**Background**

A gift brand wants a palm-sized line-following toy robot for children of six and up. The child draws a track with a black marker on white paper, and the robot drives along it. It is an impulse buy, so it must be cheap. A contract toy moulder will make it and assemble it by hand.

**Goals**

- Follow black lines 4 to 10 mm wide, with bends down to 50 mm radius, in ordinary room light.
- Travel along the line at 30 to 60 mm/s on average.
- Run for 1.7 hours on one set of replaceable, commonly sold cells, from a 3 V supply at a mean draw of 0.14 W.
- Look like a friendly figure with a head, a face and two arms, in silver with gloss black details. The drive stays out of sight.
- Let the child pose the arms, which then stay where they are put.

**Constraints**

- Volume: 200,000 a year.
- Size: at most 75 mm wide, 60 mm deep and 100 mm high, with the arms in any pose.
- Mass: at most 65 g with cells.
- Rough play: a child presses the robot down with 20 N and pushes it along the table, forward or backward. Hands and head are pulled with 10 N. It falls 0.8 m onto a hard floor.
- Safety: EN 71-1 and EN 62115. The cells can be reached only with a tool, and a cell put in the wrong way round does no harm.
- Environment: dry rooms, 10 to 35 °C.
- The maker's moulds take at most two side slides each. Assembly is by hand, so left and right parts must not be easy to mix up.

**Design reasoning**

## What the loads come to

Normal driving asks for little. A drag of a tenth of a 55 g toy's weight at one 14 mm tyre needs 0.055 × 9.81 × 0.1 × 7 = 0.38 mN·m.

The child's hand sets the strength. With 20 N on two wheels and tyre friction of 1, each wheel sees 10 N × 7 mm = 70 mN·m before it skids. That is about 180 times the driving torque, and it sizes the gears, the axles and the cover.

## Steering with two wheels and no steering gear

| Choice | Taken | Rejected, and why |
|---|---|---|
| Steering | Two driven wheels, one running at a time | One motor and a steered wheel: needs an actuator and a linkage as well |
| Reduction | Worm, then one spur pair | Spur gears only: at 7:3 a stage, 70:1 takes five stages a side, and the stopped wheel can still roll |
| Cells | Four LR44, 8 g | Two AAA, about 23 g: 55 − 8 + 23 = 70 g, over the limit. A lithium coin cell suits a few mA, not 45 |
| Sensing | Two sensors compared with each other | One sensor against a fixed threshold: room light and paper shift it |

The stopped wheel is the pivot, so it must stand still. The worm sees to that: its lead angle is atan(0.94 / (π × 3)) = 5.7°, which friction above about 0.1 holds. With greased plastics that margin is thin and needs a test. The track is 42 mm, so the robot's middle can turn on a 21 mm radius.

## Seeing a line of 4 to 10 mm

An infrared emitter stands between two phototransistors 10 mm apart, 21.8 mm ahead of the axle. On a 10 mm line both sensors look at its edges. On a 4 mm line each looks 3 mm outside it. A comparator runs the wheel on the whiter side, which turns the robot back to the line. No processor is needed.

The emitter's tip is 5.2 mm above the paper, so each sensor's spot lies atan(5 / 5.2) = 44° off its axis, inside its 60° half beam. Walls up to the board stop light from passing straight across. The phototransistors have daylight filters, and a trimmer balances them.

## Seventy to one behind each wheel

A 6 × 12 mm coreless motor carries a single-start worm. The worm turns a 30-tooth wheel, whose 9-tooth pinion drives a 21-tooth gear on the axle: 30 × 21 / 9 = 70.

- **Speed:** 8,500 / 70 = 121 rpm, or 89 mm/s at the running tyre. With one wheel at a time, the mean is about 45 mm/s.
- **Torque:** 0.06 mN·m × 70 × 0.3 efficiency = 1.26 mN·m rated and 3.15 at stall, against 0.38 needed.
- **Teeth under a push:** 70 / 4.2 = 16.7 N on a tooth 3 mm wide, module 0.4. With a form factor of 0.25 to 0.3 that is 46 to 56 MPa. Damp nylon 6 gives way at about 45 MPa, so the compound gear is moulded in nylon 6 with 30% glass, which bears about 110; how that wears the acetal worm and axle gear has to be tested. The axle gear's teeth take the same force and are slimmer at the root. With a form factor of about 0.22 they see 16.7 / (3 × 0.4 × 0.22) = 63 MPa, and acetal yields at about 65 at room temperature, but at under 60 at 35 °C. That rules out smaller teeth, and the axle gear still needs a wider face or a stronger plastic, then a test under the full push.
- **Axle:** 1.5 mm steel with a 2.4 mm journal next to the wheel. If all bending adds up, the gear's seat sees 65 N·mm / 0.33 mm³ = 200 MPa. The 70 N·mm of torque adds 70 / 0.66 = 106 MPa of shear, together at most 270 MPa. Annealed C10C may yield below that, so the drawing must ask for a higher yield in the finished axle.

There is no slip clutch. The tyres are the clutch, which saves parts but loads the teeth.

Both sides use the same worm, gears, axle and hub, and both motors turn the same way, so they can't be mixed up. Axles and pins drop into open slots, and one screwed cover closes them all.

## Power that a child can't put in wrong

The cells lie low between the gearboxes, in two bays of two. Each pair feeds the board through its own diode, so a reversed cell or pair passes no current. The diodes cost some voltage, and the motors are rated on the 2.5 V that remains. A resettable fuse and a slide switch follow.

The door hooks in at the rear and closes with one M2 screw in a brass insert. A nylon washer keeps the screw with the door. Plus and minus are moulded in each bay, and a ribbon lifts the cells out.

## A figure split front and rear

A left-right split would run through face and chest. A seam at y = 0 runs over the shoulders instead, and lets the closing halves trap the neck and both arm pegs. Black details are separate pieces, which saves masking gloss black against silver.

A pull of 10 N at the hand acts 22 mm from the shoulder. The 6 mm peg is weakest at its O-ring groove, 4.6 mm outside and 2.4 inside: 221 N·mm / 8.8 mm³ = 25 MPa. The O-ring, squeezed by 0.2 mm in the 6.2 mm bore, gives the friction that holds the pose. At the head, 10 N acts 36 mm above the lower seat, and the 8 mm neck tube sees 357 / 38 = 9 MPa.

## Pieces, materials and what the tools ask

| Pieces | Material, process | What this asks of the shape |
|---|---|---|
| Body and head halves | ABS, moulded, silver paint | 1.5 mm walls, skins leaning 1.5° from the seam |
| Arm shells and plates | ABS, moulded, silver paint | Symmetric across their width, so one set fits both sides |
| Chest panel, visor, ear caps, neck, hands | Black ABS, moulded | Gates where the neighbours hide them |
| Chassis, gear cover, battery door | Black ABS, moulded | 1.2 mm plates, drafted ribs |
| Worm, axle gear, wheel hub | Acetal, moulded | Pressed on, each with a stop |
| Compound gear | Nylon 6 with 30% glass, moulded | Runs against acetal, whose wear by the glass is to be tested |
| Half axle | C10C steel, cold-headed | Journal with two shoulders |
| Tyre | Silicone, moulded | Stretched into the hub's groove |
| Cell contact | Spring steel, stamped | One leaf, one tag |
| Circuit board | FR4 | Lies over the optics |

At 200,000 a year every plastic piece repays a mould. Motors, optics, switch, plugs, O-rings, pins, screws and cells are bought.

## Wires, assembly and service

Eight thin leads end in three keyed plugs: four poles for the cells and two for each motor. The motor leads leave through notches in the gearbox's front wall.

1. Press worms, axle gears and hubs to their stops and the pins into the compound gears, and fit the tyres.
2. Set nut, ribbon and contacts in the chassis, red leads beside the plus signs on the cell box and black beside the minus. Lay in axles, gears and motors, and screw the cover down.
3. Fit and plug the board, then set the trimmer. Everything electrical sits on the chassis, so it can be driven on a track before it is enclosed. Run it there on each pair of cells alone, then take the cells out.
4. Bond the visor, close the head over ears and neck, and build the arms.
5. Stake the chest panel, lay head and arms in the body front, and add the rear with three screws.
6. Push the chassis in from below, fix it with four screws, then load cells and door.

For repair, four screws release the whole chassis.

## Check against the brief

| Target | Verdict |
|---|---|
| 75 × 60 × 100 mm | Met: 65 × 50 × 90; swung arms stay inside |
| 65 g | Met: 55 g |
| 30 to 60 mm/s | 45 mm/s calculated; to be tested on worn cells |
| Lines of 4 to 10 mm, 50 mm bends, room light | To be tested; 10 mm is the limit of the sensor spacing |
| 3 V, 0.14 W | 3 V met; 3 × 0.045 A = 0.14 W, current to be tested |
| 1.7 hours | To be tested: needs 77 mAh of the nominal 260, and button cells lose capacity at this drain |
| 20 N push | Not met at 35 °C: the axle gear's acetal teeth see 63 MPa and yield at under 60, so its face or plastic must change. The compound gear's teeth see at most 56 MPa and bear about 110; the axle's steel must yield only above 270 MPa, and the gear and hub presses must carry 70 mN·m. All to be tested |
| 10 N pull | To be tested: peg and neck see 25 and 9 MPa, but the corners of the peg's groove raise that, and the bonded joints are not calculated |
| 0.8 m fall | To be tested |
| Dry rooms, 10 to 35 °C | Not met until the axle gear is strengthened for the warm end; run time at 10 °C, where cells give less, to be tested |
| Arms hold their pose | To be tested, after wear too |
| EN 71-1, EN 62115 | Tool-only door, captive screw and pole marks provided; to be tested |
| Reversed cell harmless | Met by the two diodes |
| Silver and black figure, hidden drive | Figure and colours met. Hidden drive not met: the lowest 2.5 mm of the tyres show under the skirt from the side. A skirt has to clear the paper, so the buyer is asked whether a strip of tyre may show |
| Two slides | Met: arm plate, ear cap and wheel hub need two each for their grooves, no other piece more |
| No mixing of sides | Met for drive and arms; the four cell contacts are alike, so plus and minus are moulded on the cell box beside them and show where the red and black leads go. A pair with crossed leads gives no current, which the other pair hides, so each robot is run on either pair alone before it is enclosed |
| Cheap | Not costed |

design.py (build123d, millimetres) builds the pieces and their assembly, and ends with product, the parts list, where each made piece names the folder of its shop programs. Its other words: bodies: what moves as one, the first standing still; joins: how the copies of a body hold; joints: a tree, each at 0 in the pose drawn; holds_by: the pair that keeps a setting, or hand, or load; flexible: thin and springy; stops: copies that meet at the end of a range; couples: gears, screws, belts and cables; rolls: how it runs on the floor; cables: drawn only; order: each copy with the way it comes from, and how far; show: about six seconds of the product at work; along: threaded on before the wire is fixed; yearly: how many are made in a year; spec: the ratings, loads, sizes and flows of such a product; drives: what moves each axis. Part 1 of 2:

FILE: design.py
import functools
import itertools
import math

from build123d import *

# The robot drives toward -y; its left is +x. Eyes, chest dots and badge are printed, and are left off.

FRONT, REAR = -1, 1  # the two sides of the seam, y = 0
SIDES = (1, -1)  # left, right
DRAFT = 1  # degrees, on ribs, bosses and pockets
LEAN = 1.5  # degrees by which a skin leans in from its seam
WALL = 1.5  # shells
RIB = 1.2  # inner walls
FIT = 0.1  # between pieces that locate each other
PLAY = 0.15  # where a piece is trapped between two others
LEAD = 0.3  # lead-in chamfers
LIP_H, LIP_SET = 1, 0.8  # stepped lip of the seams: its height, and its depth under the skin
PAST = 1.3  # how far a shell's hollow reaches over the seam

# Tapping screws 1.7 x 5 and their bosses
SCREW_D, SCREW_L, SCREW_HEAD_D, SCREW_HEAD_H = 1.7, 5, 3.2, 1.4
PILOT_D, CLEAR_D, BOSS_D = 1.4, 1.9, 3.6

# Body: rows are (height, half width)
BODY_ROWS = [(1, 25.8), (7, 26), (14, 26.1), (22, 25.7), (29, 25), (35, 23.8), (41, 22), (47, 19.9), (50, 18.4), (53, 16.3), (55.8, 13), (57.2, 8.4), (57.4, 2.5)]
BODY_HALF = 26.1
BODY_DEPTH = {FRONT: 27, REAR: 23}
BODY_FULL = 2.6  # 2 would be an ellipse in plan
SKIRT_Z, SKIRT_R = 2.5, 0.6
BULGE_X, BULGE_BLEND = 22, 1  # rows are (height, half width about BULGE_X, half depth)
BULGE_ROWS = [(2, 4.7, 8.2), (3.5, 6.1, 9.4), (6.5, 6.7, 9.8), (11, 6.8, 9.8), (17, 6.4, 9), (20.5, 5.7, 7.4), (23, 4.1, 5), (24.6, 1.2, 1.6)]
BULGE_ROOM = [(1, 3, 7), (3.5, 4.3, 7.8), (6.5, 5.2, 8.3), (11, 5.3, 8.3), (17, 4.9, 7.5), (20, 4.3, 6), (22, 2.8, 3.7), (23, 0.9, 1.2)]
BODY_SCREWS = [(0, 49, 6.2), (13, 34, 9.8), (-13, 34, 9.8)]  # x, z, depth of the pilot
BODY_JOINT_Y, WELL_D = -10, 3.6  # where the rear's wells meet the front's bosses

# Chest panel
SHIELD = [(8.4, 60), (8.3, 55), (8, 50.5), (7.6, 45.5), (6.7, 39.5), (5.6, 34), (4.5, 29.8), (3.4, 27), (2, 25.3), (0, 24.6)]  # (x, z)
PANEL_PROUD, PANEL_SUNK = 0.3, 0.9
FRAME_CROWN, FRAME_FOOT = 0.3, 1  # the bevel by which the body rises to the panel, measured from the panel's edge
TONGUE_W, TONGUE_Z, TONGUE_PROUD, TONGUE_BEVEL = 8.4, 46.5, 0.45, 0.6
STUDS = [(31, -22.5), (41, -19.4)]  # z, and y of the seat of the staked head
STUD_D, STUD_HEAD_D, STUD_HEAD_H = 1.6, 2.8, 0.6

# Head, about its centre
HEAD_Z, HEAD_HALF_W, HEAD_HALF_H = 74.2, 18.5, 16.1
HEAD_DEPTH = {FRONT: 14, REAR: 15}
HEAD_FULL = {FRONT: (2.7, 2.5), REAR: (2.1, 2.1)}  # from above and from the side; 2 would be an ellipse
VISOR = [(0, 9.9), (5.9, 9.5), (10.3, 8.2), (13.9, 6.2), (16.6, 3.3), (17.8, -0.6), (17, -4), (14.7, -7.2), (11, -10.1), (6.6, -12.2), (0, -13.2)]  # its rim, (x, z)
VISOR_SUNK, VISOR_RIM_R = 0.25, 0.25
HORN_AT, HORN_TILT, HORN_D, HORN_H, HORN_TIP, HORN_BLEND = (9.8, 12.3), 28, 5, 2.7, 0.5, 1
EAR_D, EAR_X, EAR_T, EAR_R = 11, 18.3, 1.2, 0.8
EAR_SEAT_X, EAR_STEM_D, EAR_FLANGE_D = 16.3, 3, 5.4
HEAD_PINS, HEAD_PIN_D, HEAD_PIN_H = [(0, 13), (10, -9.8), (-10, -9.8)], 1.5, 2.2

# Neck
NECK_D = 8
NECK_FLANGE_D, NECK_FLATS, NECK_LIP_W, NECK_LIP_T = 11, 9.6, 1, 1
NECK_LOW, NECK_HIGH = 54.6, 61  # its seats in body and head
NECK_RIB_R, NECK_CRUSH = 0.4, 0.1  # crush ribs on the flanges, and how far the seats squeeze them

# Arms: rows are (place along the arm from the shoulder, half width, height over the arm's seam)
SHOULDER_X, SHOULDER_Z, SPLAY = 21.1, 44.5, 18
ARM_ROWS = [(-22.1, 0.6, 0.7), (-21.5, 2.1, 2.5), (-20, 3.5, 3.9), (-17.5, 4.2, 4.6), (-13, 4.5, 4.6), (-6, 4.5, 4), (0, 4.3, 3.4), (2.5, 3.6, 2.8), (4.2, 2.1, 1.6), (4.8, 0.6, 0.5)]
ARM_FULL, ARM_PLATE, WRIST = 2.5, 1.2, -17.5
ARM_SWING = (-170, 166)  # back and forward, until the hand meets the head
ARM_WALL, ARM_LAND, TENON_D, TENON_L = 1.1, 0.5, 2.8, 2.8
PEG_D, PEG_CORE_D, PEG_L, PEG_FLANGE_D, PEG_FLANGE_T = 6, 2.4, 3.6, 7, 1
PEG_CONE_D, PEG_CONE_L = 4.3, 2  # the O-ring rolls on over this cone
RING_BORE, RING_CORD, RING_SQUEEZE, RING_AT = 4.5, 1, 0.2, 2.1  # the O-ring on each peg, whose friction holds the pose
PEG_BORE_D = PEG_D + 2 * FIT
RING_GROOVE_D, RING_GROOVE_W = PEG_BORE_D - 2 * (RING_CORD - RING_SQUEEZE), 1.3
SHOULDER_SEAT_W = PEG_BORE_D + 2 * RIB

# Drive, 70 to 1: worm, 30 teeth, 9 teeth, 21 teeth
PRESSURE, DEDENDUM, BACKLASH = 20, 1.35, 0.045  # each wheel's teeth are thinned by the backlash
WORM_MODULE, WORM_TEETH, WORM_PITCH_D = 0.3, 30, 3
SPUR_MODULE, PINION_TEETH, GEAR_TEETH = 0.4, 9, 21
SHIFT, PINION_ADDENDUM = 0.3, 0.95  # contact ratio 1.32, and 1.14 with both shafts at the far side of their slots
TYRE_D, TYRE_W, TYRE_R, TRACK = 14, 2, 0.5, 42
TYRE_STRETCH = 0.4  # on its bore; that this swells the tread by 0.3 is left out
HUB_D, HUB_GROOVE_D, HUB_W, HUB_BOSS_L = 12, 11, 3.6, 4
INNER_X, OUTER_X = 10.3, (17, 18.9)  # faces of the bearing walls
SHAFT_PLAY, END_FLOAT, BORE_LEAD = 0.1, 0.1, 0.2  # on a shaft's diameter; at the foot of each wall; lead-in of pressed bores
GEAR_ENDS = (INNER_X + END_FLOAT, OUTER_X[0] - END_FLOAT)
AXLE_D, AXLE_X, AXLE_POINT = 1.5, 7.2, 0.2
AXLE_L = TRACK / 2 + HUB_BOSS_L / 2 - AXLE_X
JOURNAL_D, JOURNAL_X = 2.4, (GEAR_ENDS[1], TRACK / 2 - HUB_BOSS_L / 2)  # gear and hub are pressed up to its two shoulders
PIN_D, PIN_L, PIN_X = 1, 10, 8.5  # ISO 2338; it is fast in the compound gear, and may stand 0.3 to either side
GRIP, CRUSH_GRIP = 0.06, 0.08  # interference on the axle's knurls, and on the three flats in the bores of worm and compound gear
AXLE_Y, AXLE_Z, PIN_Z = 2.5, TYRE_D / 2, 8.2
SPUR_CENTRES = SPUR_MODULE * (PINION_TEETH + GEAR_TEETH) / 2
SPUR_RISE = math.degrees(math.asin((PIN_Z - AXLE_Z) / SPUR_CENTRES))
PIN_Y = AXLE_Y + SPUR_CENTRES * math.cos(math.radians(SPUR_RISE))  # behind the axle, where driving presses the pinion down, away from the worm
WORM_WHEEL_W, GEAR_W, GEAR_HUB_D, GEAR_BOSS, PINION_BOSS_D = 1.8, 3, 3.2, 0.3, 2.4  # only the bosses and the thrust ring touch the walls
THRUST_RING, GATE_ROOM = (6.4, 7.6), 0.3  # the compound gear's gate lies sunk inside this ring; the pin's inner bearing stands back from the gate's stub
GEAR_RIM_D, GEAR_WEB = 5.3, 1.2
MOTOR_D, MOTOR_L, MOTOR_SHAFT_D, MOTOR_SHAFT_L, MOTOR_NOSE_D, MOTOR_NOSE_L, MOTOR_LEADS = 6, 12, 0.8, 4, 2.2, 0.5, 2.4
MOTOR_Y = 4.5  # its face; the shaft points to the rear
WORM_X, WORM_Y = 11.8, MOTOR_Y + MOTOR_NOSE_L + PLAY
WORM_Z = PIN_Z + (WORM_MODULE * WORM_TEETH + WORM_PITCH_D) / 2  # the pin's play opens these centres by 0.05
WORM_L, WORM_COLLAR, WORM_TIP_D, WORM_TIP_Y = 6, 0.8, 1.8, 13.45
WORM_BORE_L = MOTOR_Y + MOTOR_SHAFT_L - WORM_Y  # blind
MOTOR_RPM, MOTOR_RATED, MOTOR_STALL, EFFICIENCY = 8500, 0.06e-3, 0.15e-3, 0.3  # rpm when running along, and N m at the shaft, on the 2.5 V that cells, diode and driver leave
RATIO = WORM_TEETH * GEAR_TEETH / PINION_TEETH

FLOOR_Z, FLOOR_GAP = 2.5, 0.25
FLOOR_TOP = FLOOR_Z + RIB
STEP_TOP = FLOOR_TOP + RIB  # plinths over the door's recess and over screw heads
CHASSIS_SCREWS = {FRONT: (16.5, -16.3), REAR: (10.6, 17.3)}
LUG_H, LUG_PILOT, PAD_D = 5.4, 4.5, 5.2
LUG_CORES = {FRONT: (0.1, 2.9, 1.8), REAR: (0, 2.1, 1.2)}  # from the pilot toward the middle and toward the wall, and diameter
GEARBOX_Y = (MOTOR_Y - MOTOR_L, 13.4)
SPLIT_Z = PIN_Z + (PIN_D + SHAFT_PLAY) / 2  # top of the bearing walls
AXLE_WALL_X, BEARING_W = 8.7, 3.8  # the axle's inner bearing
SUMP_X, SUMP_Y, SUMP_Z, SUMP_T = (INNER_X, OUTER_X[0]), (-1.2, 10.9), 2.3, 1
TALL_RIB, FRONT_WALL = 1.5, 1.3  # at their roots
MOTOR_ROOM = 0.25  # a recess in the front wall lengthens each motor's seat, so that a long motor leaves its worm's tip free
CRADLES_Y, SADDLE_Y = (-5.2, 0.6), 3.4  # under the motor, and the cover's saddle over its face
CRADLE_END_X = 13.2  # the rear cradle ends short of the axle gear
COVER_SCREW_X, COVER_SCREWS_Y = 17, (-6.3, 12.9)  # before and behind the axle, which bears up against the cover
COVER_SCREWS = [(s * COVER_SCREW_X, y) for s in SIDES for y in COVER_SCREWS_Y]
COVER_RIB_H, DOWEL_X, DOWEL_D = 2.6, 5.4, 1.6
FOAM_W, FOAM_T, FOAM_SQUEEZE = 4, 2, 0.65  # the pad that presses each motor into its cradles
COVER_Z = WORM_Z + MOTOR_D / 2 + FOAM_T - FOAM_SQUEEZE
LEAD_NOTCH_W = 4
SKID_Y, SKID_D, SKID_W = -23, 6.6, 3
NUB_Y, NUB_D, NUB_Z = 19.5, 2.6, 0.6  # against tipping back
HOOD_X, HOOD_D, HOOD_Z = 5.5, 5.2, 1
SENSOR_X, SENSOR_Y, SHROUD_W = 5, -19.3, 6.2  # each sensor's spot lies 44 degrees off the emitter's axis, in a beam of 60 to each side
OPTIC_D, OPTIC_FLANGE_D, OPTIC_FLANGE_T, OPTIC_PITCH, SENSOR_L, EMITTER_L = 3, 3.8, 1, 2.54, 5.2, 3.8  # T-1 cases
OPTICS = [(-SENSOR_X, SENSOR_Y), (0, SENSOR_Y), (SENSOR_X, SENSOR_Y)]
FLARE_X = 2.6  # the emitter's well opens to here, at the height of the sensors' tips

# Cells, contacts and door
CELL_D, CELL_H, CELL_CAP_D = 11.6, 5.4, 9  # IEC LR44
BAYS_Y, BAY_X, BAY_W, BAY_LEAD = (-2.6, 10.6), 5.8, 12.2, 0.5
BOX_X, BOX_Y, BOX_MID = BAY_X + RIB, (BAYS_Y[0] - BAY_W / 2 - RIB, BAYS_Y[1] + BAY_W / 2 + RIB), sum(BAYS_Y) / 2
CELL_Z = FLOOR_TOP + 2 * FIT + CELL_D / 2
CEILING_Z = CELL_Z + CELL_D / 2 + 2 * FIT
ROOF_Z = CEILING_Z + RIB
NICHE_X, NICHE_W = 6.9, 4.2  # each leaf lies in a niche of the bay's end
RELIEF_X, RELIEF_Z, RELIEF_WALL = 7.75, (7.2, 8.6), 1.1  # and its tip in a relief of that, behind the cell's face
SIGN_AT, SIGN_L, SIGN_W, SIGN_H = (4, 3.9), 2.4, 0.6, 0.3  # plus and minus, raised in each bay as EN 62115 asks
ROOF_SIGN_AT = (3.2, 5.4)  # the same signs on the roof, beside each contact and clear of the leads
RIBBON_W, RIBBON_T, RIBBON_TAIL, RIBBON_NOTCH = 5, 0.1, 5, 0.3
STRIP_T, STRIP_R = 0.2, 0.8
BAR_X, BAR_L, BAR_PEG_D, BAR_PEG_H, BAR_PEGS, SOLDER_X = (1, 4.8), 7.4, 1.2, 1.1, (2.8, 4.6), 1.5  # pegs: x, and pitch
LEAF_W, LEAF_R, LEAF_LEAN, LEAF_KINK, LEAF_TIP, LEAF_FREE = 3, 0.2, 8, 40, 3, 6
SLOT_X = (BAR_X[1], 6.65)
DOOR_X, DOOR_Y, DOOR_GAP = 7.7, (-9.6, 17.85), 0.15
DOOR_SCREW_Y, DOOR_BOSS_D, DOOR_BOSS_Z = -12.9, 6.2, 4.7
HOOK_X, HOOK_W, HOOK_L, HOOK_WINDOW_Z = 4.1, 2.6, 1.3, 5.8
M2, M2_L, M2_HEAD_D, M2_HEAD_H = 2, 5, 4, 1.6  # ISO 7045
DOOR_SEAT_Z = 3.3  # under the screw's head
RETAINER_D, RETAINER_T = 4, 0.4
NUT_D, NUT_H, NUT_BOSS_D = 3, 3, 6  # knurled insert nut, set from below against a shoulder that takes the driver's push
NUT_Z = DOOR_BOSS_Z + RETAINER_T + FIT
NUT_WEB_W = 3.6  # joins the nut's boss to the shroud and the cell box

# Board
BOARD_Z, BOARD_T = 9, 0.8
BOARD_TOP = BOARD_Z + BOARD_T
BOARD_HALF = [(10, -23.8), (14.4, -21.5), (14.4, -14.25), (21, -14.25), (21, -9), (7.6, -9), (7.6, -10.1)]
BOARD_SCREW, BOARD_PEG, BOARD_PEG_D = (11.4, -19.7), (-11.4, -19.7), 1.5
SWITCH_AT, SWITCH_SIZE, SWITCH_LEVER, SWITCH_TRAVEL, SWITCH_PITCH = (12.3, -13.25), (8.5, 3.7, 3.5), (2, 1.5, 4), 2, 2.5
PLUG_PITCH, SOCKET_W, SOCKET_H, SOCKET_DEPTH, PLUGGED_H, PLUG_GRIP = 1, 2.9, 4.25, 3, 6.3, 0.04  # JST SH, top entry
CELL_WAYS, CELL_SOCKET = 4, (0, -12.25)
MOTOR_WAYS, MOTOR_SOCKET = 2, (17.7, -11.2)
PIN_HOLE_D, WIRE_D, WIRE_BEND = 0.9, 0.6, 1.8  # 32 AWG


# ---------------------------------------------------------------- shapes that several pieces use

def tan(degrees):
    return math.tan(math.radians(degrees))


def about(middle, size):
    return middle - size / 2, middle + size / 2


def on(side, xs):
    return [side * x for x in xs]


def rib(x, y, z, mode=Mode.ADD, draft=DRAFT):
    """A block over the ranges x and y, that stands on z[0] and tapers to z[1]."""
    foot = Plane((sum(x) / 2, sum(y) / 2, z[0]), x_dir=(1, 0, 0), z_dir=(0, 0, z[1] - z[0]))
    extrude(Face.make_rect(abs(x[1] - x[0]), abs(y[1] - y[0]), foot), abs(z[1] - z[0]), taper=draft, mode=mode)


def peg(start, way, d, length, mode=Mode.ADD, draft=0.0):
    """A round peg or hole from start, d across there, that tapers along the way."""
    foot = Plane(start, z_dir=way)
    add(Solid.make_cone(d / 2, d / 2 - length * tan(draft), length, foot) if draft else Solid.make_cylinder(d / 2, length, foot), mode=mode)


def post(at, d, z, mode=Mode.ADD, draft=0.0):
    peg((*at, z[0]), (0, 0, z[1] - z[0]), d, abs(z[1] - z[0]), mode, draft)


def lead_in(mouth, way, d, size=LEAD):
    peg(mouth, way, d + 2 * size, size, Mode.SUBTRACT, 45)


def half_section(z, half_w, depth, full, y=0.0):
    """Half an outline at height z, from the seam at y out to depth; it leans in from the seam, for draft."""
    lean, points = tan(LEAN) * abs(depth), []
    for k in range(13):
        c, s = math.cos(k * math.pi / 12), math.sin(k * math.pi / 12)
        r = (abs(c) ** full + abs(s) ** full) ** (-1 / full)
        points.append(Vector(r * c * (half_w - lean * r * s), y + r * s * depth, z))
    ways = [Vector(-lean, way * depth) * (math.pi / 12) for way in (1, -1)]
    curve = Edge.make_spline(points, ways, parameters=list(range(13)), scale=False)
    return Wire([curve, Edge.make_line(points[-1], points[0])])


def half_loft(rows, side, full, inset=0.0, past=0.0, count=24):
    """A smooth half body through rows (z, half width, depth), inset under its skin and reaching past its seam."""
    rail, sections = Edge.make_spline([Vector(row) for row in rows]), []
    for k in range(count + 1):
        (z, half_w, depth), way = rail.position_at(k / count), rail.tangent_at(k / count)
        rise, shrink = (inset * v / math.hypot(way.X, way.Y) for v in (way.Y, way.X))
        sections.append(half_section(z + rise, half_w - shrink, side * (depth - shrink + past), full, -side * past))
    return Solid.make_loft(sections)


def both_halves(points):
    return [Vector(x, 0, z) for x, z in points] + [Vector(-x, 0, z) for x, z in points[-2::-1]]


def seam_plane(side, y=0.0):
    """A plane along the seam whose normal points into that side; a sketch on it is (x, z), and symmetric."""
    return Plane((0, y, 0), x_dir=(-side, 0, 0), z_dir=(0, side, 0))


def seam_step(half, gaps, height):
    """The lip of a seam, or its rebate: the half's face on the seam less the gaps, drawn toward the rear."""
    face = Sketch(half.faces().filter_by(Plane.XZ))
    for x, z, size in gaps:
        face -= Face.make_rect(*size, Plane((x, 0, z), x_dir=(1, 0, 0), z_dir=(0, -1, 0)))
    return [Solid.extrude(f, (0, height, 0)) for f in face.faces()]


def neck_seat(side, z, way):
    """A flat seat at z for the neck's flange, which slides into two grooves on that way of it."""
    groove = RIB + PLAY
    with BuildSketch(seam_plane(side)) as seat:
        with Locations((0, z + way * (groove + NECK_LIP_T - 5) / 2)):
            Rectangle(NECK_FLATS + 2 * FIT + 2 * RIB, 5 + groove + NECK_LIP_T)
        with Locations((0, z + way * groove / 2)):
            Rectangle(NECK_FLATS + 2 * FIT, groove, mode=Mode.SUBTRACT)
        with Locations((0, z + way * (groove + NECK_LIP_T / 2))):
            Rectangle(NECK_FLATS - 2 * NECK_LIP_W, 2 * NECK_LIP_T, mode=Mode.SUBTRACT)
    return seat.sketch


# ---------------------------------------------------------------- body

@functools.cache
def bell(side, inset=0.0, past=0.0):
    return half_loft([(z, w, w * BODY_DEPTH[side] / BODY_HALF) for z, w in BODY_ROWS], side, BODY_FULL, inset, past)


def bulges(side, inset=0.0, past=0.0):
    rows = [[a + (b - a) * inset / WALL for a, b in zip(*pair)] for pair in zip(BULGE_ROWS, BULGE_ROOM)]
    one = half_loft(rows, side, BODY_FULL, past=past, count=16)
    return [one.translate((s * BULGE_X, 0, 0)) for s in SIDES]


@functools.cache
def body_skin(side, inset=0.0):
    """One half of the body as a solid: the bell and its two blended wheel bulges, down to the rim, which rises by the draft."""
    with BuildPart() as skin:
        add(bell(side, inset))
        add(bulges(side, inset))
        split(bisect_by=Plane((0, 0, SKIRT_Z), z_dir=(0, -side * tan(DRAFT), 1)))
        if not inset:
            roots = skin.edges().filter_by(lambda e: abs((e @ 0.5).X) > BULGE_X and side * (e @ 0.5).Y > WALL and (e @ 0.5).Z > 2 * SKIRT_Z)
            fillet(roots, BULGE_BLEND)
            fillet(skin.faces().sort_by(Axis.Z)[0].edges().filter_by(GeomType.LINE, reverse=True), SKIRT_R)
    return skin.part


def shield(side, grow=0.0, draft=DRAFT):
    """The chest panel's outline, drawn through that side of the body; it widens outward by the draft."""
    rim = Edge.make_spline(both_halves(SHIELD))

    def outline(y):
        more = grow + (side * y - BODY_HALF / 2) * tan(draft)
        spots = [rim.position_at(k / 40) + rim.tangent_at(k / 40).cross(Vector(0, 1, 0)) * more for k in range(41)]
        spots = [Vector(p.X, y, SHIELD[0][1] if k in (0, 40) else p.Z) for k, p in enumerate(spots)]
        return Wire([Edge.make_spline(spots, parameters=list(range(41))), Edge.make_line(spots[-1], spots[0])])
    return Solid.make_loft([outline(-side * 2), outline(side * 30)], ruled=True)


def bevelled(side, foot, crown):
    """A raised field on the bell, with a bevel from foot to crown; each is an outline drawn through that side, and a height over the skin."""
    low, high = [(outline & bell(side, -proud, LEAD)).faces().sort_by(Axis((0, 0, 0), (0, side, 0)))[-1] for outline, proud in (foot, crown)]
    bevel = Shell.make_loft([low.outer_wire(), high.outer_wire()], ruled=True)
    return Solid(Shell([low, high, *bevel.faces()])).fix().split(seam_plane(side))


def band(side):
    """The raised band that runs over the shoulders, and in front frames the chest panel."""
    return bevelled(side, (shield(side, FRAME_FOOT, 0), -FIT), (shield(side, FRAME_CROWN, 0), PANEL_PROUD))


def shoulder(s):
    """The shoulder's axis, from the arm's inner face outward."""
    return Axis((s * SHOULDER_X, 0, SHOULDER_Z), (s, 0, tan(SPLAY)))


def body_gaps(less=0.0):
    """Where the body's lip is left out: at the neck, the shoulders and the rim."""
    return [(0, NECK_LOW, (14 - less, 10)), (0, 0, (70, 8 - less)), *[(s * SHOULDER_X, SHOULDER_Z - 0.6, (12, SHOULDER_SEAT_W + 2 - less)) for s in SIDES]]


def body_room(side):
    """The hollow of a body half, round the seats of neck and shoulders and the lugs of the chassis."""
    with BuildPart() as room:
        add(bell(side, WALL, PAST))
        add(bulges(side, WALL, PAST))
        if side == FRONT:  # the floor of the chest panel's recess
            add(shield(side, RIB) - bell(side, PANEL_SUNK + RIB, 2 * PAST), mode=Mode.SUBTRACT)
        extrude(neck_seat(side, NECK_LOW, -1), 16, taper=-DRAFT, mode=Mode.SUBTRACT)
        with BuildSketch(seam_plane(side)):
            for s in SIDES:
                with Locations(Location((s * SHOULDER_X, SHOULDER_Z), s * SPLAY)):
                    Rectangle(2 * (PEG_L - PLAY), SHOULDER_SEAT_W)
        extrude(amount=16, taper=-DRAFT, mode=Mode.SUBTRACT)
        x, y = CHASSIS_SCREWS[side]
        with BuildSketch(seam_plane(side, y - side * BOSS_D / 2)):
            with Locations(*[(s * x, STEP_TOP + LUG_H / 2 + FIT / 2) for s in SIDES]):
                Rectangle(BOSS_D, LUG_H)
        extrude(amount=10, taper=-DRAFT, mode=Mode.SUBTRACT)
    return room.part


def lug_holes(side, s):
    """A lug's pilot, and the core-out that keeps it from sinking the skin: place and diameter of each."""
    (x, y), (inward, outward, d) = CHASSIS_SCREWS[side], LUG_CORES[side]
    return [((s * x, y), PILOT_D), ((s * (x - inward), y + side * outward), d)]


def ring_lead_in(s):
    """Chamfers where a shoulder's bore meets the seam, so that the closing halves don't nip the O-ring."""
    axis, r = shoulder(s), PEG_BORE_D / 2
    plane = Plane(axis.position - axis.direction * (RING_AT - RING_GROOVE_W / 2), x_dir=(0, 1, 0), z_dir=-axis.direction)
    diamond = Wire.make_polygon([(r - FIT, 0), (0, r + LEAD), (FIT - r, 0), (0, -r - LEAD)])
    return Solid.extrude(plane * Face(diamond), plane.z_dir * (PEG_L - RING_AT + RING_GROOVE_W / 2))


def body_holes(side):
    """Neck, shoulders, and the pilots and core-outs of the chassis' lugs."""
    post((0, 0), NECK_D + 2 * FIT, (NECK_LOW - 0.5, NECK_LOW + 5), Mode.SUBTRACT)
    for s in SIDES:
        axis = shoulder(s)
        peg(axis.position + axis.direction, -axis.direction, PEG_BORE_D, PEG_L + 1.5, Mode.SUBTRACT)
        add(ring_lead_in(s), mode=Mode.SUBTRACT)
        for at, d in lug_holes(side, s):
            post(at, d, (STEP_TOP - FIT, STEP_TOP + LUG_PILOT), Mode.SUBTRACT, DRAFT)


def shoulder_pads(side):
    """A low ring on each shoulder, that the arm turns on."""
    for s in SIDES:
        axis = shoulder(s)
        pad = Solid.make_cylinder(PEG_FLANGE_D / 2, 0.8, Plane(axis.position - axis.direction * FIT, z_dir=-axis.direction))
        add(pad.split(seam_plane(side)))


def make_body_front():
    room, frame = body_room(FRONT), band(FRONT)
    with BuildPart() as shell:
        add(body_skin(FRONT))
        add(frame)
        add(seam_step(body_skin(FRONT, LIP_SET), body_gaps(), LIP_H))
        add(room, mode=Mode.SUBTRACT)
        add(shield(FRONT, FIT / 2) - bell(FRONT, PANEL_SUNK, PAST), mode=Mode.SUBTRACT)  # recess for the chest panel
        shoulder_pads(FRONT)
        body_holes(FRONT)
        for x, z, depth in BODY_SCREWS:
            boss = Solid.make_cone(BOSS_D / 2, BOSS_D / 2 + 16 * tan(DRAFT), 16, Plane((x, BODY_JOINT_Y, z), z_dir=(0, -1, 0)))
            add(boss & bell(FRONT, PANEL_SUNK + LEAD))
            peg((x, BODY_JOINT_Y, z), (0, -1, 0), PILOT_D, depth, Mode.SUBTRACT, DRAFT)
            lead_in((x, BODY_JOINT_Y, z), (0, -1, 0), PILOT_D)
        for z, y in STUDS:
            add(Solid.make_cylinder(BOSS_D / 2, 4, Plane((0, y, z), z_dir=(0, -1, 0))) & bell(FRONT, PANEL_SUNK + LEAD))
            peg((0, y, z), (0, -1, 0), STUD_D + FIT, 5, Mode.SUBTRACT)
    return shell.part


def make_body_rear():
    room, raised = body_room(REAR), band(REAR)
    with BuildPart() as shell:
        add(body_skin(REAR))
        add(raised)
        add(seam_step(body_skin(REAR, LIP_SET - FIT), body_gaps(4 * FIT), LIP_H + FIT), mode=Mode.SUBTRACT)
        add(room, mode=Mode.SUBTRACT)
        shoulder_pads(REAR)
        body_holes(REAR)
        for x, z, _ in BODY_SCREWS:  # screw wells
            outer = WELL_D / 2 + 1
            well = Solid.make_cone(outer, outer + 36 * tan(DRAFT), 36, Plane((x, BODY_JOINT_Y, z), z_dir=(0, 1, 0)))
            add([well & bell(REAR, WALL - 2 * LEAD), well.split(seam_plane(FRONT))])
            peg((x, BODY_JOINT_Y + RIB, z), (0, 1, 0), WELL_D, 36, Mode.SUBTRACT, -DRAFT)
            peg((x, BODY_JOINT_Y, z), (0, 1, 0), CLEAR_D, RIB, Mode.SUBTRACT)
    return shell.part


def tongue():
    """The raised tongue under the neck; its foot lies just under the panel's face."""
    def outline(less):
        with BuildPart() as core:
            with BuildSketch(seam_plane(FRONT, 2)):
                with Locations((0, TONGUE_Z + 15)):
                    SlotOverall(30 - 2 * less, TONGUE_W - 2 * less, rotation=90)
            extrude(amount=30)
        return core.part
    return bevelled(FRONT, (outline(-FIT), PANEL_PROUD - FIT), (outline(TONGUE_BEVEL), PANEL_PROUD + TONGUE_PROUD))


def make_chest_panel(staked=True):
    """Before it is staked, each stud is longer by its head's volume."""
    raised = tongue()
    with BuildPart() as panel:
        add(bell(FRONT, -PANEL_PROUD))
        add(shield(FRONT), mode=Mode.INTERSECT)
        add(raised)
        add(bell(FRONT, PANEL_SUNK, PAST), mode=Mode.SUBTRACT)
        post((0, 0), NECK_D + 2 * FIT, (NECK_LOW, NECK_LOW + 5), Mode.SUBTRACT)
        for z, y in STUDS:
            peg((0, y, z), (0, -1, 0), STUD_D, 2.7)
            if staked:
                peg((0, y, z), (0, 1, 0), STUD_HEAD_D, STUD_HEAD_H)
            else:
                peg((0, y, z), (0, 1, 0), STUD_D, STUD_HEAD_H * (STUD_HEAD_D / STUD_D) ** 2)
    return panel.part


# ---------------------------------------------------------------- head and neck

def head_row(side, x):
    """Half height and depth of the head at x: an ellipse from the front, fuller from above."""
    out, full = abs(x) / HEAD_HALF_W, HEAD_FULL[side][0]
    return HEAD_HALF_H * math.sqrt(1 - out ** 2), HEAD_DEPTH[side] * (1 - out ** full) ** (1 / full)


@functools.cache
def egg(side, inset=0.0, past=0.0):
    """One half of the head as a solid, lofted from ear to ear; its ends lie in the ears' collars."""
    xs = [HEAD_HALF_W * math.sin(math.radians(a)) for a in range(-80, 81, 10)]
    return half_loft([(x, *head_row(side, x)) for x in xs], side, HEAD_FULL[side][1], inset, past, 20).rotate(Axis.Y, 90)


def face_y(x, z):
    """How far the face stands before the seam at x, z."""
    (half_h, depth), full = head_row(FRONT, x), HEAD_FULL[FRONT][1]
    return depth * (1 - abs(z / half_h) ** full) ** (1 / full)


@functools.cache
def visor_cone():
    """The visor's seat: rays from the head's centre through the visor's rim."""
    def outline(y):
        points = both_halves([(x * y / face_y(x, z), z * y / face_y(x, z)) for x, z in VISOR])
        return Wire([Edge.make_spline(points[:-1], periodic=True)]).translate((0, -y, 0))
    return Solid.make_loft([outline(2), outline(30)], ruled=True)


def horn(s):
    with BuildPart() as cone:
        with BuildSketch(Plane.XZ) as half:
            Polygon((0, 0), (HORN_D / 2, 0), (HORN_TIP / 2, HORN_H), (0, HORN_H), align=None)
            fillet(half.vertices().group_by(Axis.Y)[-1].sort_by(Axis.X)[-1], HORN_TIP / 2)
        revolve(axis=Axis.Z)
    return Pos(s * HORN_AT[0], 0, HORN_AT[1]) * Rot(0, s * HORN_TILT, 0) * Rot(0, 0, 30) * cone.part


def head_half(side, post_w):
    """The hollow half with its horns and collars, and inside it the seats of neck and ears and the posts of the pins."""
    with BuildPart() as room:
        add(egg(side, WALL, PAST))
        with BuildSketch(seam_plane(side)):
            for x, z in HEAD_PINS:
                with Locations(Location((x, z), math.degrees(math.atan2(z, x)))), Locations((2, 0)):
                    SlotCenterToCenter(4, post_w)
        extrude(amount=12, taper=-DRAFT, mode=Mode.SUBTRACT)
        extrude(neck_seat(side, NECK_HIGH - HEAD_Z, 1), 12, taper=-DRAFT, mode=Mode.SUBTRACT)
        with BuildSketch(seam_plane(side)):
            with Locations(*[(s * (EAR_SEAT_X + 1), 0) for s in SIDES]):
                Rectangle(2, EAR_FLANGE_D + 1)
        extrude(amount=12, taper=-DRAFT, mode=Mode.SUBTRACT)
    with BuildPart() as shell:
        add(egg(side))
        for s in SIDES:
            add(horn(s).split(seam_plane(side)))
            root = Vector(s * HORN_AT[0], side * HORN_D / 2, HORN_AT[1])
            fillet(shell.edges().sort_by(lambda e: (e @ 0.5 - root).length)[0], HORN_BLEND)
            add(Solid.make_cylinder(EAR_D / 2, 3, Plane((s * (EAR_X - 2.5), 0, 0), z_dir=(s, 0, 0))).split(seam_plane(side)))  # collar
        with BuildSketch(Plane.XY):  # the collars' faces, which fall off by the draft
            with Locations(*[(s * (EAR_X + 2), 0) for s in SIDES]):
                Polygon((-2, 0), (-2 - 8 * tan(DRAFT), 8), (2 + 8 * tan(DRAFT), 8), (2, 0), (2 + 8 * tan(DRAFT), -8), (-2 - 8 * tan(DRAFT), -8), align=None)
        extrude(amount=EAR_D, both=True, mode=Mode.SUBTRACT)
        add(room.part, mode=Mode.SUBTRACT)
        post((0, 0), NECK_D + 2 * FIT, (-HEAD_HALF_H - 1, NECK_HIGH - HEAD_Z + 0.5), Mode.SUBTRACT)
        peg((-EAR_X - 1, 0, 0), (1, 0, 0), EAR_STEM_D + FIT, 2 * EAR_X + 2, Mode.SUBTRACT)
    return shell.part


def make_head_front():
    half = head_half(FRONT, HEAD_PIN_D + 0.5)
    with BuildPart() as shell:
        add(half)
        for x, z in HEAD_PINS:
            peg((x, 0, z), (0, 1, 0), HEAD_PIN_D, HEAD_PIN_H - LEAD)
            peg((x, HEAD_PIN_H - LEAD, z), (0, 1, 0), HEAD_PIN_D, LEAD, draft=45)
        add(visor_cone(), mode=Mode.SUBTRACT)
        fillet(shell.edges(Select.LAST).sort_by(SortBy.LENGTH)[-1], VISOR_RIM_R)
    return shell.part


def make_head_rear():
    half = head_half(REAR, HEAD_PIN_D + 1.9)
    with BuildPart() as shell:
        add(half)
        for x, z in HEAD_PINS:
            peg((x, 0, z), (0, 1, 0), HEAD_PIN_D + FIT, HEAD_PIN_H + 0.6, Mode.SUBTRACT)
    return shell.part


def make_visor():
    with BuildPart() as visor:
        add(egg(FRONT, VISOR_SUNK))
        add(egg(FRONT, VISOR_SUNK + RIB, PAST), mode=Mode.SUBTRACT)
        add(visor_cone(), mode=Mode.INTERSECT)
    return visor.part


def make_ear_cap():
    """Along z, outward from the collar's face."""
    stem = EAR_X - EAR_SEAT_X + PLAY
    with BuildPart() as cap:
        with BuildSketch(Plane.XZ) as half:
            Polygon((0, EAR_T), (0, -stem - 1), (EAR_FLANGE_D / 2, -stem - 1), (EAR_FLANGE_D / 2, -stem), (EAR_STEM_D / 2, -stem), (EAR_STEM_D / 2, 0),
                    (EAR_D / 2, EAR_D / 2 * tan(DRAFT)), (EAR_D / 2, EAR_T - EAR_D / 2 * tan(LEAN)), align=None)
            fillet(half.vertices().group_by(Axis.X)[-1].sort_by(Axis.Y)[-1], EAR_R)
        revolve(axis=Axis.Z)
    return cap.part


def make_neck():
    """A hollow spool from its seat in the body; the flats of its flanges key it, and crush ribs take up the play of both seats."""
    length = NECK_HIGH - NECK_LOW
    with BuildPart() as neck:
        with BuildSketch(Plane.XZ):
            with Locations((0, -RIB / 2), (0, length + RIB / 2)):
                Rectangle(NECK_FLATS, RIB)
        extrude(amount=NECK_FLANGE_D / 2 + 0.5, both=True, taper=DRAFT)
        on_flat = (NECK_FLATS / 2 + FIT + NECK_CRUSH - NECK_RIB_R, RIB / 2)
        under_lip = ((NECK_FLATS - NECK_LIP_W) / 2, RIB + PLAY + NECK_CRUSH - NECK_RIB_R)
        for x, out in (on_flat, under_lip):
            for z, s, side in itertools.product((-out, length + out), SIDES, (FRONT, REAR)):
                peg((s * x, 0, z), (0, side, 0), 2 * NECK_RIB_R, NECK_FLANGE_D / 2, draft=DRAFT)
        post((0, 0), NECK_FLANGE_D, (-2 * RIB, length + 2 * RIB), Mode.INTERSECT)
        post((0, 0), NECK_D, (-RIB / 2, length + RIB / 2))
        post((0, 0), NECK_D - 2 * RIB, (-2 * RIB, length + 2 * RIB), Mode.SUBTRACT, DRAFT)
    return neck.part


# ---------------------------------------------------------------- arms: z along the arm, y outward from its seam

WRIST_PLANE = Plane((0, 0, WRIST), z_dir=(0, -tan(DRAFT), 1))


@functools.cache
def arm_outer(inset=0.0, past=0.0):
    return half_loft(ARM_ROWS, 1, ARM_FULL, inset, past)


@functools.cache
def arm_inner():
    widest = max(w for _, w, _ in ARM_ROWS)
    return half_loft([(z, w, ARM_PLATE * math.sqrt(w / widest)) for z, w, _ in ARM_ROWS], -1, 3.5)


def make_arm_shell():
    with BuildPart() as shell:
        add(arm_outer())
        add(arm_outer(ARM_WALL, LEAD), mode=Mode.SUBTRACT)
        split(bisect_by=WRIST_PLANE)
    return shell.part


def make_arm_plate():
    """The arm's inner face with the shoulder peg; a low land on it locates the shell."""
    with BuildPart() as plate:
        add(arm_inner())
        add(half_loft([(z, w - ARM_WALL - 2 * FIT, ARM_LAND) for z, w, _ in ARM_ROWS[2:-2]], 1, 2, count=10))
        split(bisect_by=WRIST_PLANE)
        peg((0, -ARM_PLATE / 2, 0), (0, -1, 0), PEG_FLANGE_D, ARM_PLATE / 2 + FIT / 2)  # collar, which bears on the shoulder's ring
        groove, flange = about(RING_AT, RING_GROOVE_W), PEG_L + PEG_FLANGE_T
        steps = [(PEG_D, 0), (PEG_D, groove[0]), (RING_GROOVE_D, groove[0]), (RING_GROOVE_D, groove[1]), (PEG_D, groove[1]),
                 (PEG_D, PEG_L), (PEG_FLANGE_D, PEG_L), (PEG_FLANGE_D, flange), (PEG_CONE_D, flange + PEG_CONE_L), (0, flange + PEG_CONE_L), (0, 0)]
        with BuildSketch():  # the peg, with the O-ring's groove, its flange and its cone
            Polygon(*[(d / 2, -ARM_PLATE - along) for d, along in steps[::-1]], align=None)
        revolve(axis=Axis.Y)
        peg((0, -ARM_PLATE - flange - PEG_CONE_L, 0), (0, 1, 0), PEG_CORE_D, flange + PEG_CONE_L, Mode.SUBTRACT, DRAFT)  # cored
    return plate.part


def make_hand():
    tenon = (0, ARM_LAND + FIT / 2 + TENON_D / 2)
    with BuildPart() as hand:
        add(arm_outer())
        add(arm_inner())
        split(bisect_by=WRIST_PLANE, keep=Keep.BOTTOM)
        post(tenon, TENON_D, (WRIST - 0.5, WRIST + TENON_L - LEAD))
        post(tenon, TENON_D, (WRIST + TENON_L - LEAD, WRIST + TENON_L), draft=45)
        post(tenon, 1, (WRIST + TENON_L, WRIST - 2.6), Mode.SUBTRACT)  # cored
    return hand.part


# ---------------------------------------------------------------- chassis

def floor_outline():
    """The floor: the skirt's inside less a gap, with a notch for each wheel."""
    inset = WALL + FLOOR_GAP
    half_w = BODY_ROWS[0][1]
    with BuildSketch() as floor:
        for side in (FRONT, REAR):
            add(Face(half_section(0, half_w - inset, side * (half_w * BODY_DEPTH[side] / BODY_HALF - inset + PAST), BODY_FULL, -side * PAST)))
        with Locations(*[(s * (OUTER_X[1] + 5), AXLE_Y) for s in SIDES]):
            Rectangle(10, TYRE_D + 1, mode=Mode.SUBTRACT)
    return floor.sketch


def door_outline(grow=0.0):
    with BuildSketch() as outline:
        with Locations((0, sum(DOOR_Y) / 2)):
            RectangleRounded(2 * (DOOR_X + grow), DOOR_Y[1] - DOOR_Y[0] + 2 * grow, 1 + grow)
        with Locations((0, DOOR_SCREW_Y + 2)):
            SlotCenterToCenter(4, DOOR_BOSS_D + 2 * grow, rotation=90)
    return outline.sketch


def bearings():
    """The four slots of one side: y and z of the shaft, the slot's width, and the range of x that it takes."""
    pin_ends = about(PIN_X + PIN_L / 2, PIN_L + 2 * LEAD)
    return [(AXLE_Y, AXLE_Z, AXLE_D + SHAFT_PLAY, (BOX_X, AXLE_WALL_X)), (AXLE_Y, AXLE_Z, JOURNAL_D + SHAFT_PLAY, OUTER_X),
            (PIN_Y, PIN_Z, PIN_D + SHAFT_PLAY, (pin_ends[0], INNER_X)), (PIN_Y, PIN_Z, PIN_D + SHAFT_PLAY, OUTER_X)]


def shaft_slot(s, y, z, d, x):
    """A round-bottomed bearing slot, open upward with a lead-in."""
    with BuildSketch(Plane.YZ.offset(s * x[0])) as slot:
        with Locations((y, (z + SPLIT_Z) / 2)):
            SlotCenterToCenter(SPLIT_Z - z, d, rotation=90)
        with Locations((y, SPLIT_Z)):
            Polygon((-d / 2, -LEAD), (d / 2, -LEAD), (d / 2 + LEAD, 0), (-d / 2 - LEAD, 0), align=None)
    extrude(slot.sketch, s * (x[1] - x[0]), dir=(1, 0, 0), mode=Mode.SUBTRACT)


def gearbox(s):
    """One side's sump, bearing walls, motor cradles and end walls."""
    foot, front = FLOOR_TOP, GEARBOX_Y[0] - FRONT_WALL
    rib(on(s, (SUMP_X[0] - 1, SUMP_X[1] + 1)), (SUMP_Y[0] - 1, SUMP_Y[1] + 1), (FLOOR_Z, SUMP_Z - SUMP_T))
    rib(on(s, SUMP_X), SUMP_Y, (foot, SUMP_Z), Mode.SUBTRACT)
    rib(on(s, (BAY_X, AXLE_WALL_X)), about(AXLE_Y, BEARING_W + 2 * LEAD), (foot, SPLIT_Z))
    rib(on(s, (BAY_X, INNER_X)), about(PIN_Y, BEARING_W), (foot, SPLIT_Z))
    ledge, back = PIN_Z - THRUST_RING[0] / 2, INNER_X - GATE_ROOM
    with BuildSketch(Plane.XZ.offset(-PIN_Y)) as gate_room:  # the thrust ring bears below it, and its slope leads the ring in
        corners = [(INNER_X, ledge), (INNER_X, SPLIT_Z), (back - (SPLIT_Z - ledge) * tan(DRAFT), SPLIT_Z), (back, ledge + GATE_ROOM)]
        Polygon(*[(s * x, z) for x, z in corners[::s]], align=None)
    extrude(gate_room.sketch, BEARING_W / 2, both=True, mode=Mode.SUBTRACT)
    rib(on(s, OUTER_X), COVER_SCREWS_Y, (foot, SPLIT_Z))
    rib(on(s, (BAY_X, OUTER_X[1])), (front, GEARBOX_Y[0]), (foot, COVER_Z), draft=DRAFT / 2)
    rib(on(s, (BAY_X, COVER_SCREW_X)), (GEARBOX_Y[1], GEARBOX_Y[1] + TALL_RIB), (foot, COVER_Z))
    rib(on(s, (NICHE_X, COVER_SCREW_X)), about(CRADLES_Y[0], FRONT_WALL), (foot, WORM_Z))
    rib(on(s, (BAY_X, CRADLE_END_X)), about(CRADLES_Y[1], FRONT_WALL), (foot, WORM_Z - 1.5))
    rib(on(s, (SUMP_X[0] - FIT, CRADLE_END_X)), about(CRADLES_Y[1], FRONT_WALL), (foot, SUMP_Z), draft=-DRAFT)
    for y in COVER_SCREWS_Y:
        screw = (s * COVER_SCREW_X, y)
        post(screw, BOSS_D + FIT, (foot, COVER_Z), draft=DRAFT / 2)
        post(screw, PILOT_D, (COVER_Z, COVER_Z - SCREW_L), Mode.SUBTRACT, DRAFT)
        lead_in((*screw, COVER_Z), (0, 0, -1), PILOT_D)
        post(screw, 1.8, (HOOD_Z, COVER_Z - SCREW_L - RIB), Mode.SUBTRACT, DRAFT)  # cored from below
    peg((s * WORM_X, MOTOR_Y, WORM_Z), (0, -1, 0), MOTOR_D, MOTOR_L, Mode.SUBTRACT)
    rib(on(s, about(WORM_X, MOTOR_D + 2 * FIT)), about(GEARBOX_Y[0], 2 * MOTOR_ROOM), (WORM_Z - MOTOR_D / 2 - FIT, COVER_Z), Mode.SUBTRACT, -DRAFT / 2)
    rib(on(s, about(WORM_X, LEAD_NOTCH_W)), about(front + FRONT_WALL / 2, 2), (COVER_Z, WORM_Z - 1.2), Mode.SUBTRACT)  # way for the motor's leads
    rib(on(s, about(MOTOR_SOCKET[0], RIB)), (MOTOR_SOCKET[1] - SOCKET_W / 2, front + LEAD), (foot, BOARD_Z))  # ledge under the motor's socket


def cell_bay(y):
    """The pocket of one pair of cells; at each end a niche for the leaf, a relief for its tip, the sign of its pole, and pegs on the roof."""
    cut = Mode.SUBTRACT
    rib(about(0, 2 * BAY_X), about(y, BAY_W), (FLOOR_TOP, CEILING_Z), cut)
    rib(about(0, 2 * NICHE_X), about(y, NICHE_W), (FLOOR_TOP, CEILING_Z), cut)
    with BuildSketch(Plane.XZ.offset(-y)) as mouth:
        with Locations((0, FLOOR_TOP)):
            Trapezoid(2 * (BAY_X + BAY_LEAD), 2.5 * BAY_LEAD, 60, align=(Align.CENTER, Align.MIN))
    extrude(mouth.sketch, BAY_W / 2 - FIT, both=True, mode=cut)
    with BuildSketch(Plane.XZ.offset(-y)) as relief:
        half = [(RELIEF_X + FIT / 2, FLOOR_TOP), (RELIEF_X - FIT / 2, RELIEF_Z[0]), (NICHE_X - 2 * FIT, RELIEF_Z[1])]
        Polygon(*half, *[(-x, z) for x, z in half[::-1]], align=None)
    extrude(relief.sketch, LEAF_W / 2 + LEAD, both=True, mode=cut)
    for s in SIDES:
        rib(on(s, SLOT_X), about(y, LEAF_W + 2 * LEAD), (ROOF_Z, CEILING_Z), cut, 0)
        for way in SIDES:
            at = (s * BAR_PEGS[0], y + way * BAR_PEGS[1] / 2)
            post(at, BAR_PEG_D, (ROOF_Z, ROOF_Z + BAR_PEG_H - LEAD))
            post(at, BAR_PEG_D, (ROOF_Z + BAR_PEG_H - LEAD, ROOF_Z + BAR_PEG_H), draft=30)
    for s, size in ((1, (SIGN_L, SIGN_W)), (1, (SIGN_W, SIGN_L)), (-1, (SIGN_L, SIGN_W))):  # plus is on the left
        rib(about(s * SIGN_AT[0], size[0]), about(y + SIGN_AT[1], size[1]), (CEILING_Z, CEILING_Z - SIGN_H), draft=0)
        rib(about(s * ROOF_SIGN_AT[0], size[0]), about(y + ROOF_SIGN_AT[1], size[1]), (ROOF_Z, ROOF_Z + SIGN_H), draft=0)


def optic_wells():
    """A well for each optic, walled up to the board; the emitter's flares toward the spots under the sensors."""
    cut, seat, sensor_z, emitter_z = Mode.SUBTRACT, BOARD_Z - OPTIC_FLANGE_T - FIT, BOARD_Z - SENSOR_L, BOARD_Z - EMITTER_L
    for at, tip in zip(OPTICS, (sensor_z, emitter_z, sensor_z)):
        post(at, OPTIC_FLANGE_D + 3 * FIT, (BOARD_Z, seat), cut)
        post(at, OPTIC_D + 3 * FIT, (seat, tip), cut, DRAFT)
        lead_in((*at, seat), (0, 0, -1), OPTIC_D + 2 * FIT)
        post(at, OPTIC_D + FIT, (tip, HOOD_Z), cut)
    with BuildSketch(Plane.XZ.offset(-SENSOR_Y)) as way:  # the light's way under the walls
        half = [(SENSOR_X, HOOD_Z), (SENSOR_X, sensor_z), (FLARE_X, sensor_z), (OPTIC_D / 2 + FIT, emitter_z)]
        Polygon(*half, *[(-x, z) for x, z in half[::-1]], align=None)
    extrude(way.sketch, OPTIC_D / 2 - FIT, both=True, mode=cut)


def skid_shape():
    """The lower part of a rounded disc, that slides on the paper."""
    with BuildPart() as skid:
        peg((0, SKID_Y - SKID_W / 2, SKID_D / 2), (0, 1, 0), SKID_D, SKID_W)
        fillet(skid.edges().filter_by(GeomType.CIRCLE), SKID_W / 2 - FIT)
        split(bisect_by=Plane.XY.offset(FLOOR_Z), keep=Keep.BOTTOM)
    return skid.part

def make_chassis():
    cut, skid, floor = Mode.SUBTRACT, skid_shape(), floor_outline()
    with BuildPart() as chassis:
        extrude(Pos(0, 0, FLOOR_Z) * floor, RIB, dir=(0, 0, 1))
        with BuildSketch(Plane.XY.offset(FLOOR_TOP)):  # pads under the body's lugs; the rear ones join the door's plinth and end at the floor's edge
            with Locations(*[(s * x, y) for s in SIDES for x, y in CHASSIS_SCREWS.values()]):
                Circle(PAD_D / 2)
            with Locations(*[(s * CHASSIS_SCREWS[REAR][0], CHASSIS_SCREWS[REAR][1] - PAD_D / 2) for s in SIDES]):
                Rectangle(PAD_D, RIB)
            add(floor, mode=Mode.INTERSECT)
        extrude(amount=RIB, dir=(0, 0, 1))
        for s in SIDES:
            gearbox(s)
            for x, y in CHASSIS_SCREWS.values():
                post((s * x, y), SCREW_HEAD_D + 3 * FIT, (FLOOR_Z, FLOOR_TOP), cut)
                post((s * x, y), CLEAR_D, (FLOOR_Z, STEP_TOP), cut)

        # Cell box, with the door's recess under it and the cover's dowels on top
        extrude(Pos(0, 0, FLOOR_TOP) * door_outline(DOOR_GAP + RIB), RIB)
        rib(about(0, 2 * BOX_X), BOX_Y, (FLOOR_TOP, ROOF_Z))
        for y in BAYS_Y:
            rib(about(0, 2 * (NICHE_X + RIB)), about(y, NICHE_W + 2 * RIB), (FLOOR_TOP, ROOF_Z))
            rib(about(0, 2 * (RELIEF_X + RELIEF_WALL)), about(y, NICHE_W + 2 * RIB), (FLOOR_TOP, SPLIT_Z))
        for s in SIDES:
            post((s * DOWEL_X, BOX_MID), DOWEL_D, (ROOF_Z, COVER_Z + RIB))
            post((s * DOWEL_X, BOX_MID), DOWEL_D, (COVER_Z + RIB, COVER_Z + RIB + 2 * LEAD), draft=30)
            for slot in bearings():
                shaft_slot(s, *slot)
        door_screw = (0, DOOR_SCREW_Y)
        post(door_screw, DOOR_BOSS_D + 2 * DOOR_GAP + 2, (FLOOR_TOP, NUT_Z + 1))
        post(door_screw, NUT_BOSS_D + 2 * FIT, (NUT_Z + 1, BOARD_Z), draft=DRAFT)
        rib(about(0, NUT_WEB_W), (SENSOR_Y + SHROUD_W / 2 - LEAD, BOX_Y[0] + 2 * LEAD), (FLOOR_TOP, BOARD_Z))

        # Shroud and hoods of the optics, skid and anti-tip nub
        with BuildSketch(Plane.XY.offset(FLOOR_TOP)):
            with Locations((0, SENSOR_Y)):
                SlotCenterToCenter(2 * SENSOR_X, SHROUD_W)
        extrude(amount=BOARD_Z - FLOOR_TOP, taper=DRAFT)
        for s in SIDES:
            post((s * HOOD_X, SENSOR_Y), HOOD_D, (FLOOR_Z, HOOD_Z), draft=3)
        add(skid)
        rib(about(0, SKID_D / 2), about(SKID_Y, 1), (FLOOR_TOP, WALL), cut)  # cored
        with BuildSketch(Plane.XZ.offset(-NUB_Y)) as half:
            Polygon((0, NUB_Z), (NUB_D / 2, NUB_Z), (NUB_D / 2, FLOOR_Z), (0, FLOOR_Z), align=None)
            fillet(half.vertices().group_by(Axis.Y)[0].sort_by(Axis.X)[-1], NUB_D / 2 - LEAD)
        revolve(axis=Axis((0, NUB_Y, 0), (0, 0, 1)))
        optic_wells()

        extrude(Pos(0, 0, FLOOR_Z) * door_outline(DOOR_GAP), RIB, mode=cut)
        post(door_screw, DOOR_BOSS_D + 2 * DOOR_GAP, (FLOOR_TOP, DOOR_BOSS_Z), cut, DRAFT)
        post(door_screw, RETAINER_D + 3 * FIT, (DOOR_BOSS_Z, NUT_Z), cut, DRAFT)
        post(door_screw, NUT_D, (NUT_Z, NUT_Z + NUT_H), cut, DRAFT / 2)
        lead_in((*door_screw, NUT_Z), (0, 0, 1), NUT_D, BORE_LEAD)
        post(door_screw, M2 + 3 * FIT, (NUT_Z, BOARD_Z), cut)
        for y in BAYS_Y:
            cell_bay(y)
        rib(about(0, RIBBON_W + 2 * LEAD), about(BOX_MID, 2), (FLOOR_TOP, FLOOR_TOP + RIBBON_NOTCH), cut, 0)  # the ribbon crosses the wall between the bays
        sill = DOOR_Y[1] + DOOR_GAP
        for s in SIDES:  # windows for the door's hooks
            rib(about(s * HOOK_X, HOOK_W + 4 * FIT), (BOX_Y[1] - RIB - 0.5, sill + RIB + 0.5), (FLOOR_TOP, HOOK_WINDOW_Z), cut)

        # Board: screw boss, peg, and the slot for the switch's lever
        for at in (BOARD_SCREW, BOARD_PEG):
            post(at, BOSS_D + FIT, (FLOOR_TOP, BOARD_Z), draft=DRAFT)
        post(BOARD_SCREW, PILOT_D, (BOARD_Z, FLOOR_TOP), cut, DRAFT)
        lead_in((*BOARD_SCREW, BOARD_Z), (0, 0, -1), PILOT_D)
        post(BOARD_PEG, 1.6, (FLOOR_Z, BOARD_Z - RIB), cut, DRAFT)
        post(BOARD_PEG, BOARD_PEG_D, (BOARD_Z, BOARD_Z + 2 * BOARD_T), draft=2)
        rib(about(SWITCH_AT[0], SWITCH_LEVER[1] + 1), about(SWITCH_AT[1], SWITCH_LEVER[0] + SWITCH_TRAVEL + 1), (FLOOR_Z, FLOOR_TOP), cut, 0)
    return chassis.part


def make_gear_cover():
    """Closes the four bearing slots of each side, and holds down the motors and the cell contacts."""
    top, inner = COVER_Z + RIB, NICHE_X + RIB
    with BuildPart() as cover:
        front, rear = GEARBOX_Y[0] - RIB, COVER_SCREWS_Y[1] + BOSS_D / 2 + FIT
        with BuildSketch(Plane.XY.offset(COVER_Z)):
            with Locations((0, (front + rear) / 2)):
                RectangleRounded(2 * (OUTER_X[1] + FIT), rear - front, 1)
        extrude(amount=RIB)
        for s in SIDES:
            for y in (CRADLES_Y[0], SADDLE_Y):
                rib(on(s, (inner, WORM_X + MOTOR_D / 2 - 2 * FIT)), about(y, RIB + FIT), (COVER_Z, WORM_Z + 2))
            peg((s * WORM_X, MOTOR_Y, WORM_Z), (0, -1, 0), MOTOR_D + 2 * FIT, MOTOR_L, Mode.SUBTRACT)
            rib(on(s, about(WORM_X, MOTOR_D + 0.5)), (MOTOR_Y + FIT / 2, MOTOR_Y + RIB + FIT), (COVER_Z, WORM_Z + 0.8))  # the stop at the motor's face
            peg((s * WORM_X, MOTOR_Y, WORM_Z), (0, 1, 0), WORM_PITCH_D + 2 * WORM_MODULE + 0.6, 2, Mode.SUBTRACT)

            # Three ribs stand on the bearing walls; their tongues reach down into the axle's slots
            ribs_x = [(BOX_X, AXLE_WALL_X - FIT / 2), about(sum(OUTER_X) / 2, TALL_RIB)]
            rib(on(s, ribs_x[0]), about(AXLE_Y, BEARING_W - 2 * LEAD), (COVER_Z, SPLIT_Z))
            rib(on(s, ribs_x[1]), (COVER_SCREWS_Y[0] + BOSS_D / 2 + FIT, COVER_SCREWS_Y[1] - BOSS_D / 2 - FIT), (COVER_Z, SPLIT_Z))
            rib(on(s, (inner, INNER_X - 2 * LEAD)), about(PIN_Y, BEARING_W - 2 * LEAD), (COVER_Z, SPLIT_Z))
            for x, (y, z, d, _) in zip(ribs_x, bearings()):
                rib(on(s, (x[0] + 2 * FIT, x[1] - 2 * FIT)), about(y, d - 2 * FIT), (SPLIT_Z, z + d / 2))

            for y in BAYS_Y:  # a foot on each contact
                rib(on(s, (BAR_X[1] - RIB, BAR_X[1])), about(y, BAR_L), (COVER_Z, ROOF_Z + STRIP_T))
            for y in COVER_SCREWS_Y:
                post((s * COVER_SCREW_X, y), CLEAR_D, (COVER_Z, top), Mode.SUBTRACT)
            post((s * DOWEL_X, BOX_MID), DOWEL_D + FIT, (COVER_Z, top), Mode.SUBTRACT)
        for y in BAYS_Y:  # the cross ribs carry the contacts' push to the screws
            rib(about(0, 2 * (OUTER_X[1] - LEAD)), about(y - LEAD, RIB), (top, top + COVER_RIB_H))
    return cover.part


def make_battery_door():
    screw = (0, DOOR_SCREW_Y)
    with BuildPart() as door:
        extrude(Pos(0, 0, FLOOR_Z) * door_outline(), RIB)
        post(screw, DOOR_BOSS_D, (FLOOR_TOP, DOOR_BOSS_Z))
        post(screw, M2_HEAD_D + 3 * FIT, (FLOOR_Z, DOOR_SEAT_Z), Mode.SUBTRACT)
        post(screw, M2 + 2 * FIT, (FLOOR_Z, DOOR_BOSS_Z), Mode.SUBTRACT)
        end, low, high = DOOR_Y[1], FLOOR_TOP + FIT / 2, FLOOR_TOP + 1.1
        for s in SIDES:
            with BuildSketch(Plane.YZ.offset(s * HOOK_X)):
                Polygon((end - RIB, FLOOR_TOP), (end, FLOOR_TOP), (end, low), (end + HOOK_L - LEAD, low), (end + HOOK_L, low + LEAD), (end + HOOK_L, high), (end - RIB, high), align=None)
            extrude(amount=HOOK_W / 2, both=True)
    return door.part
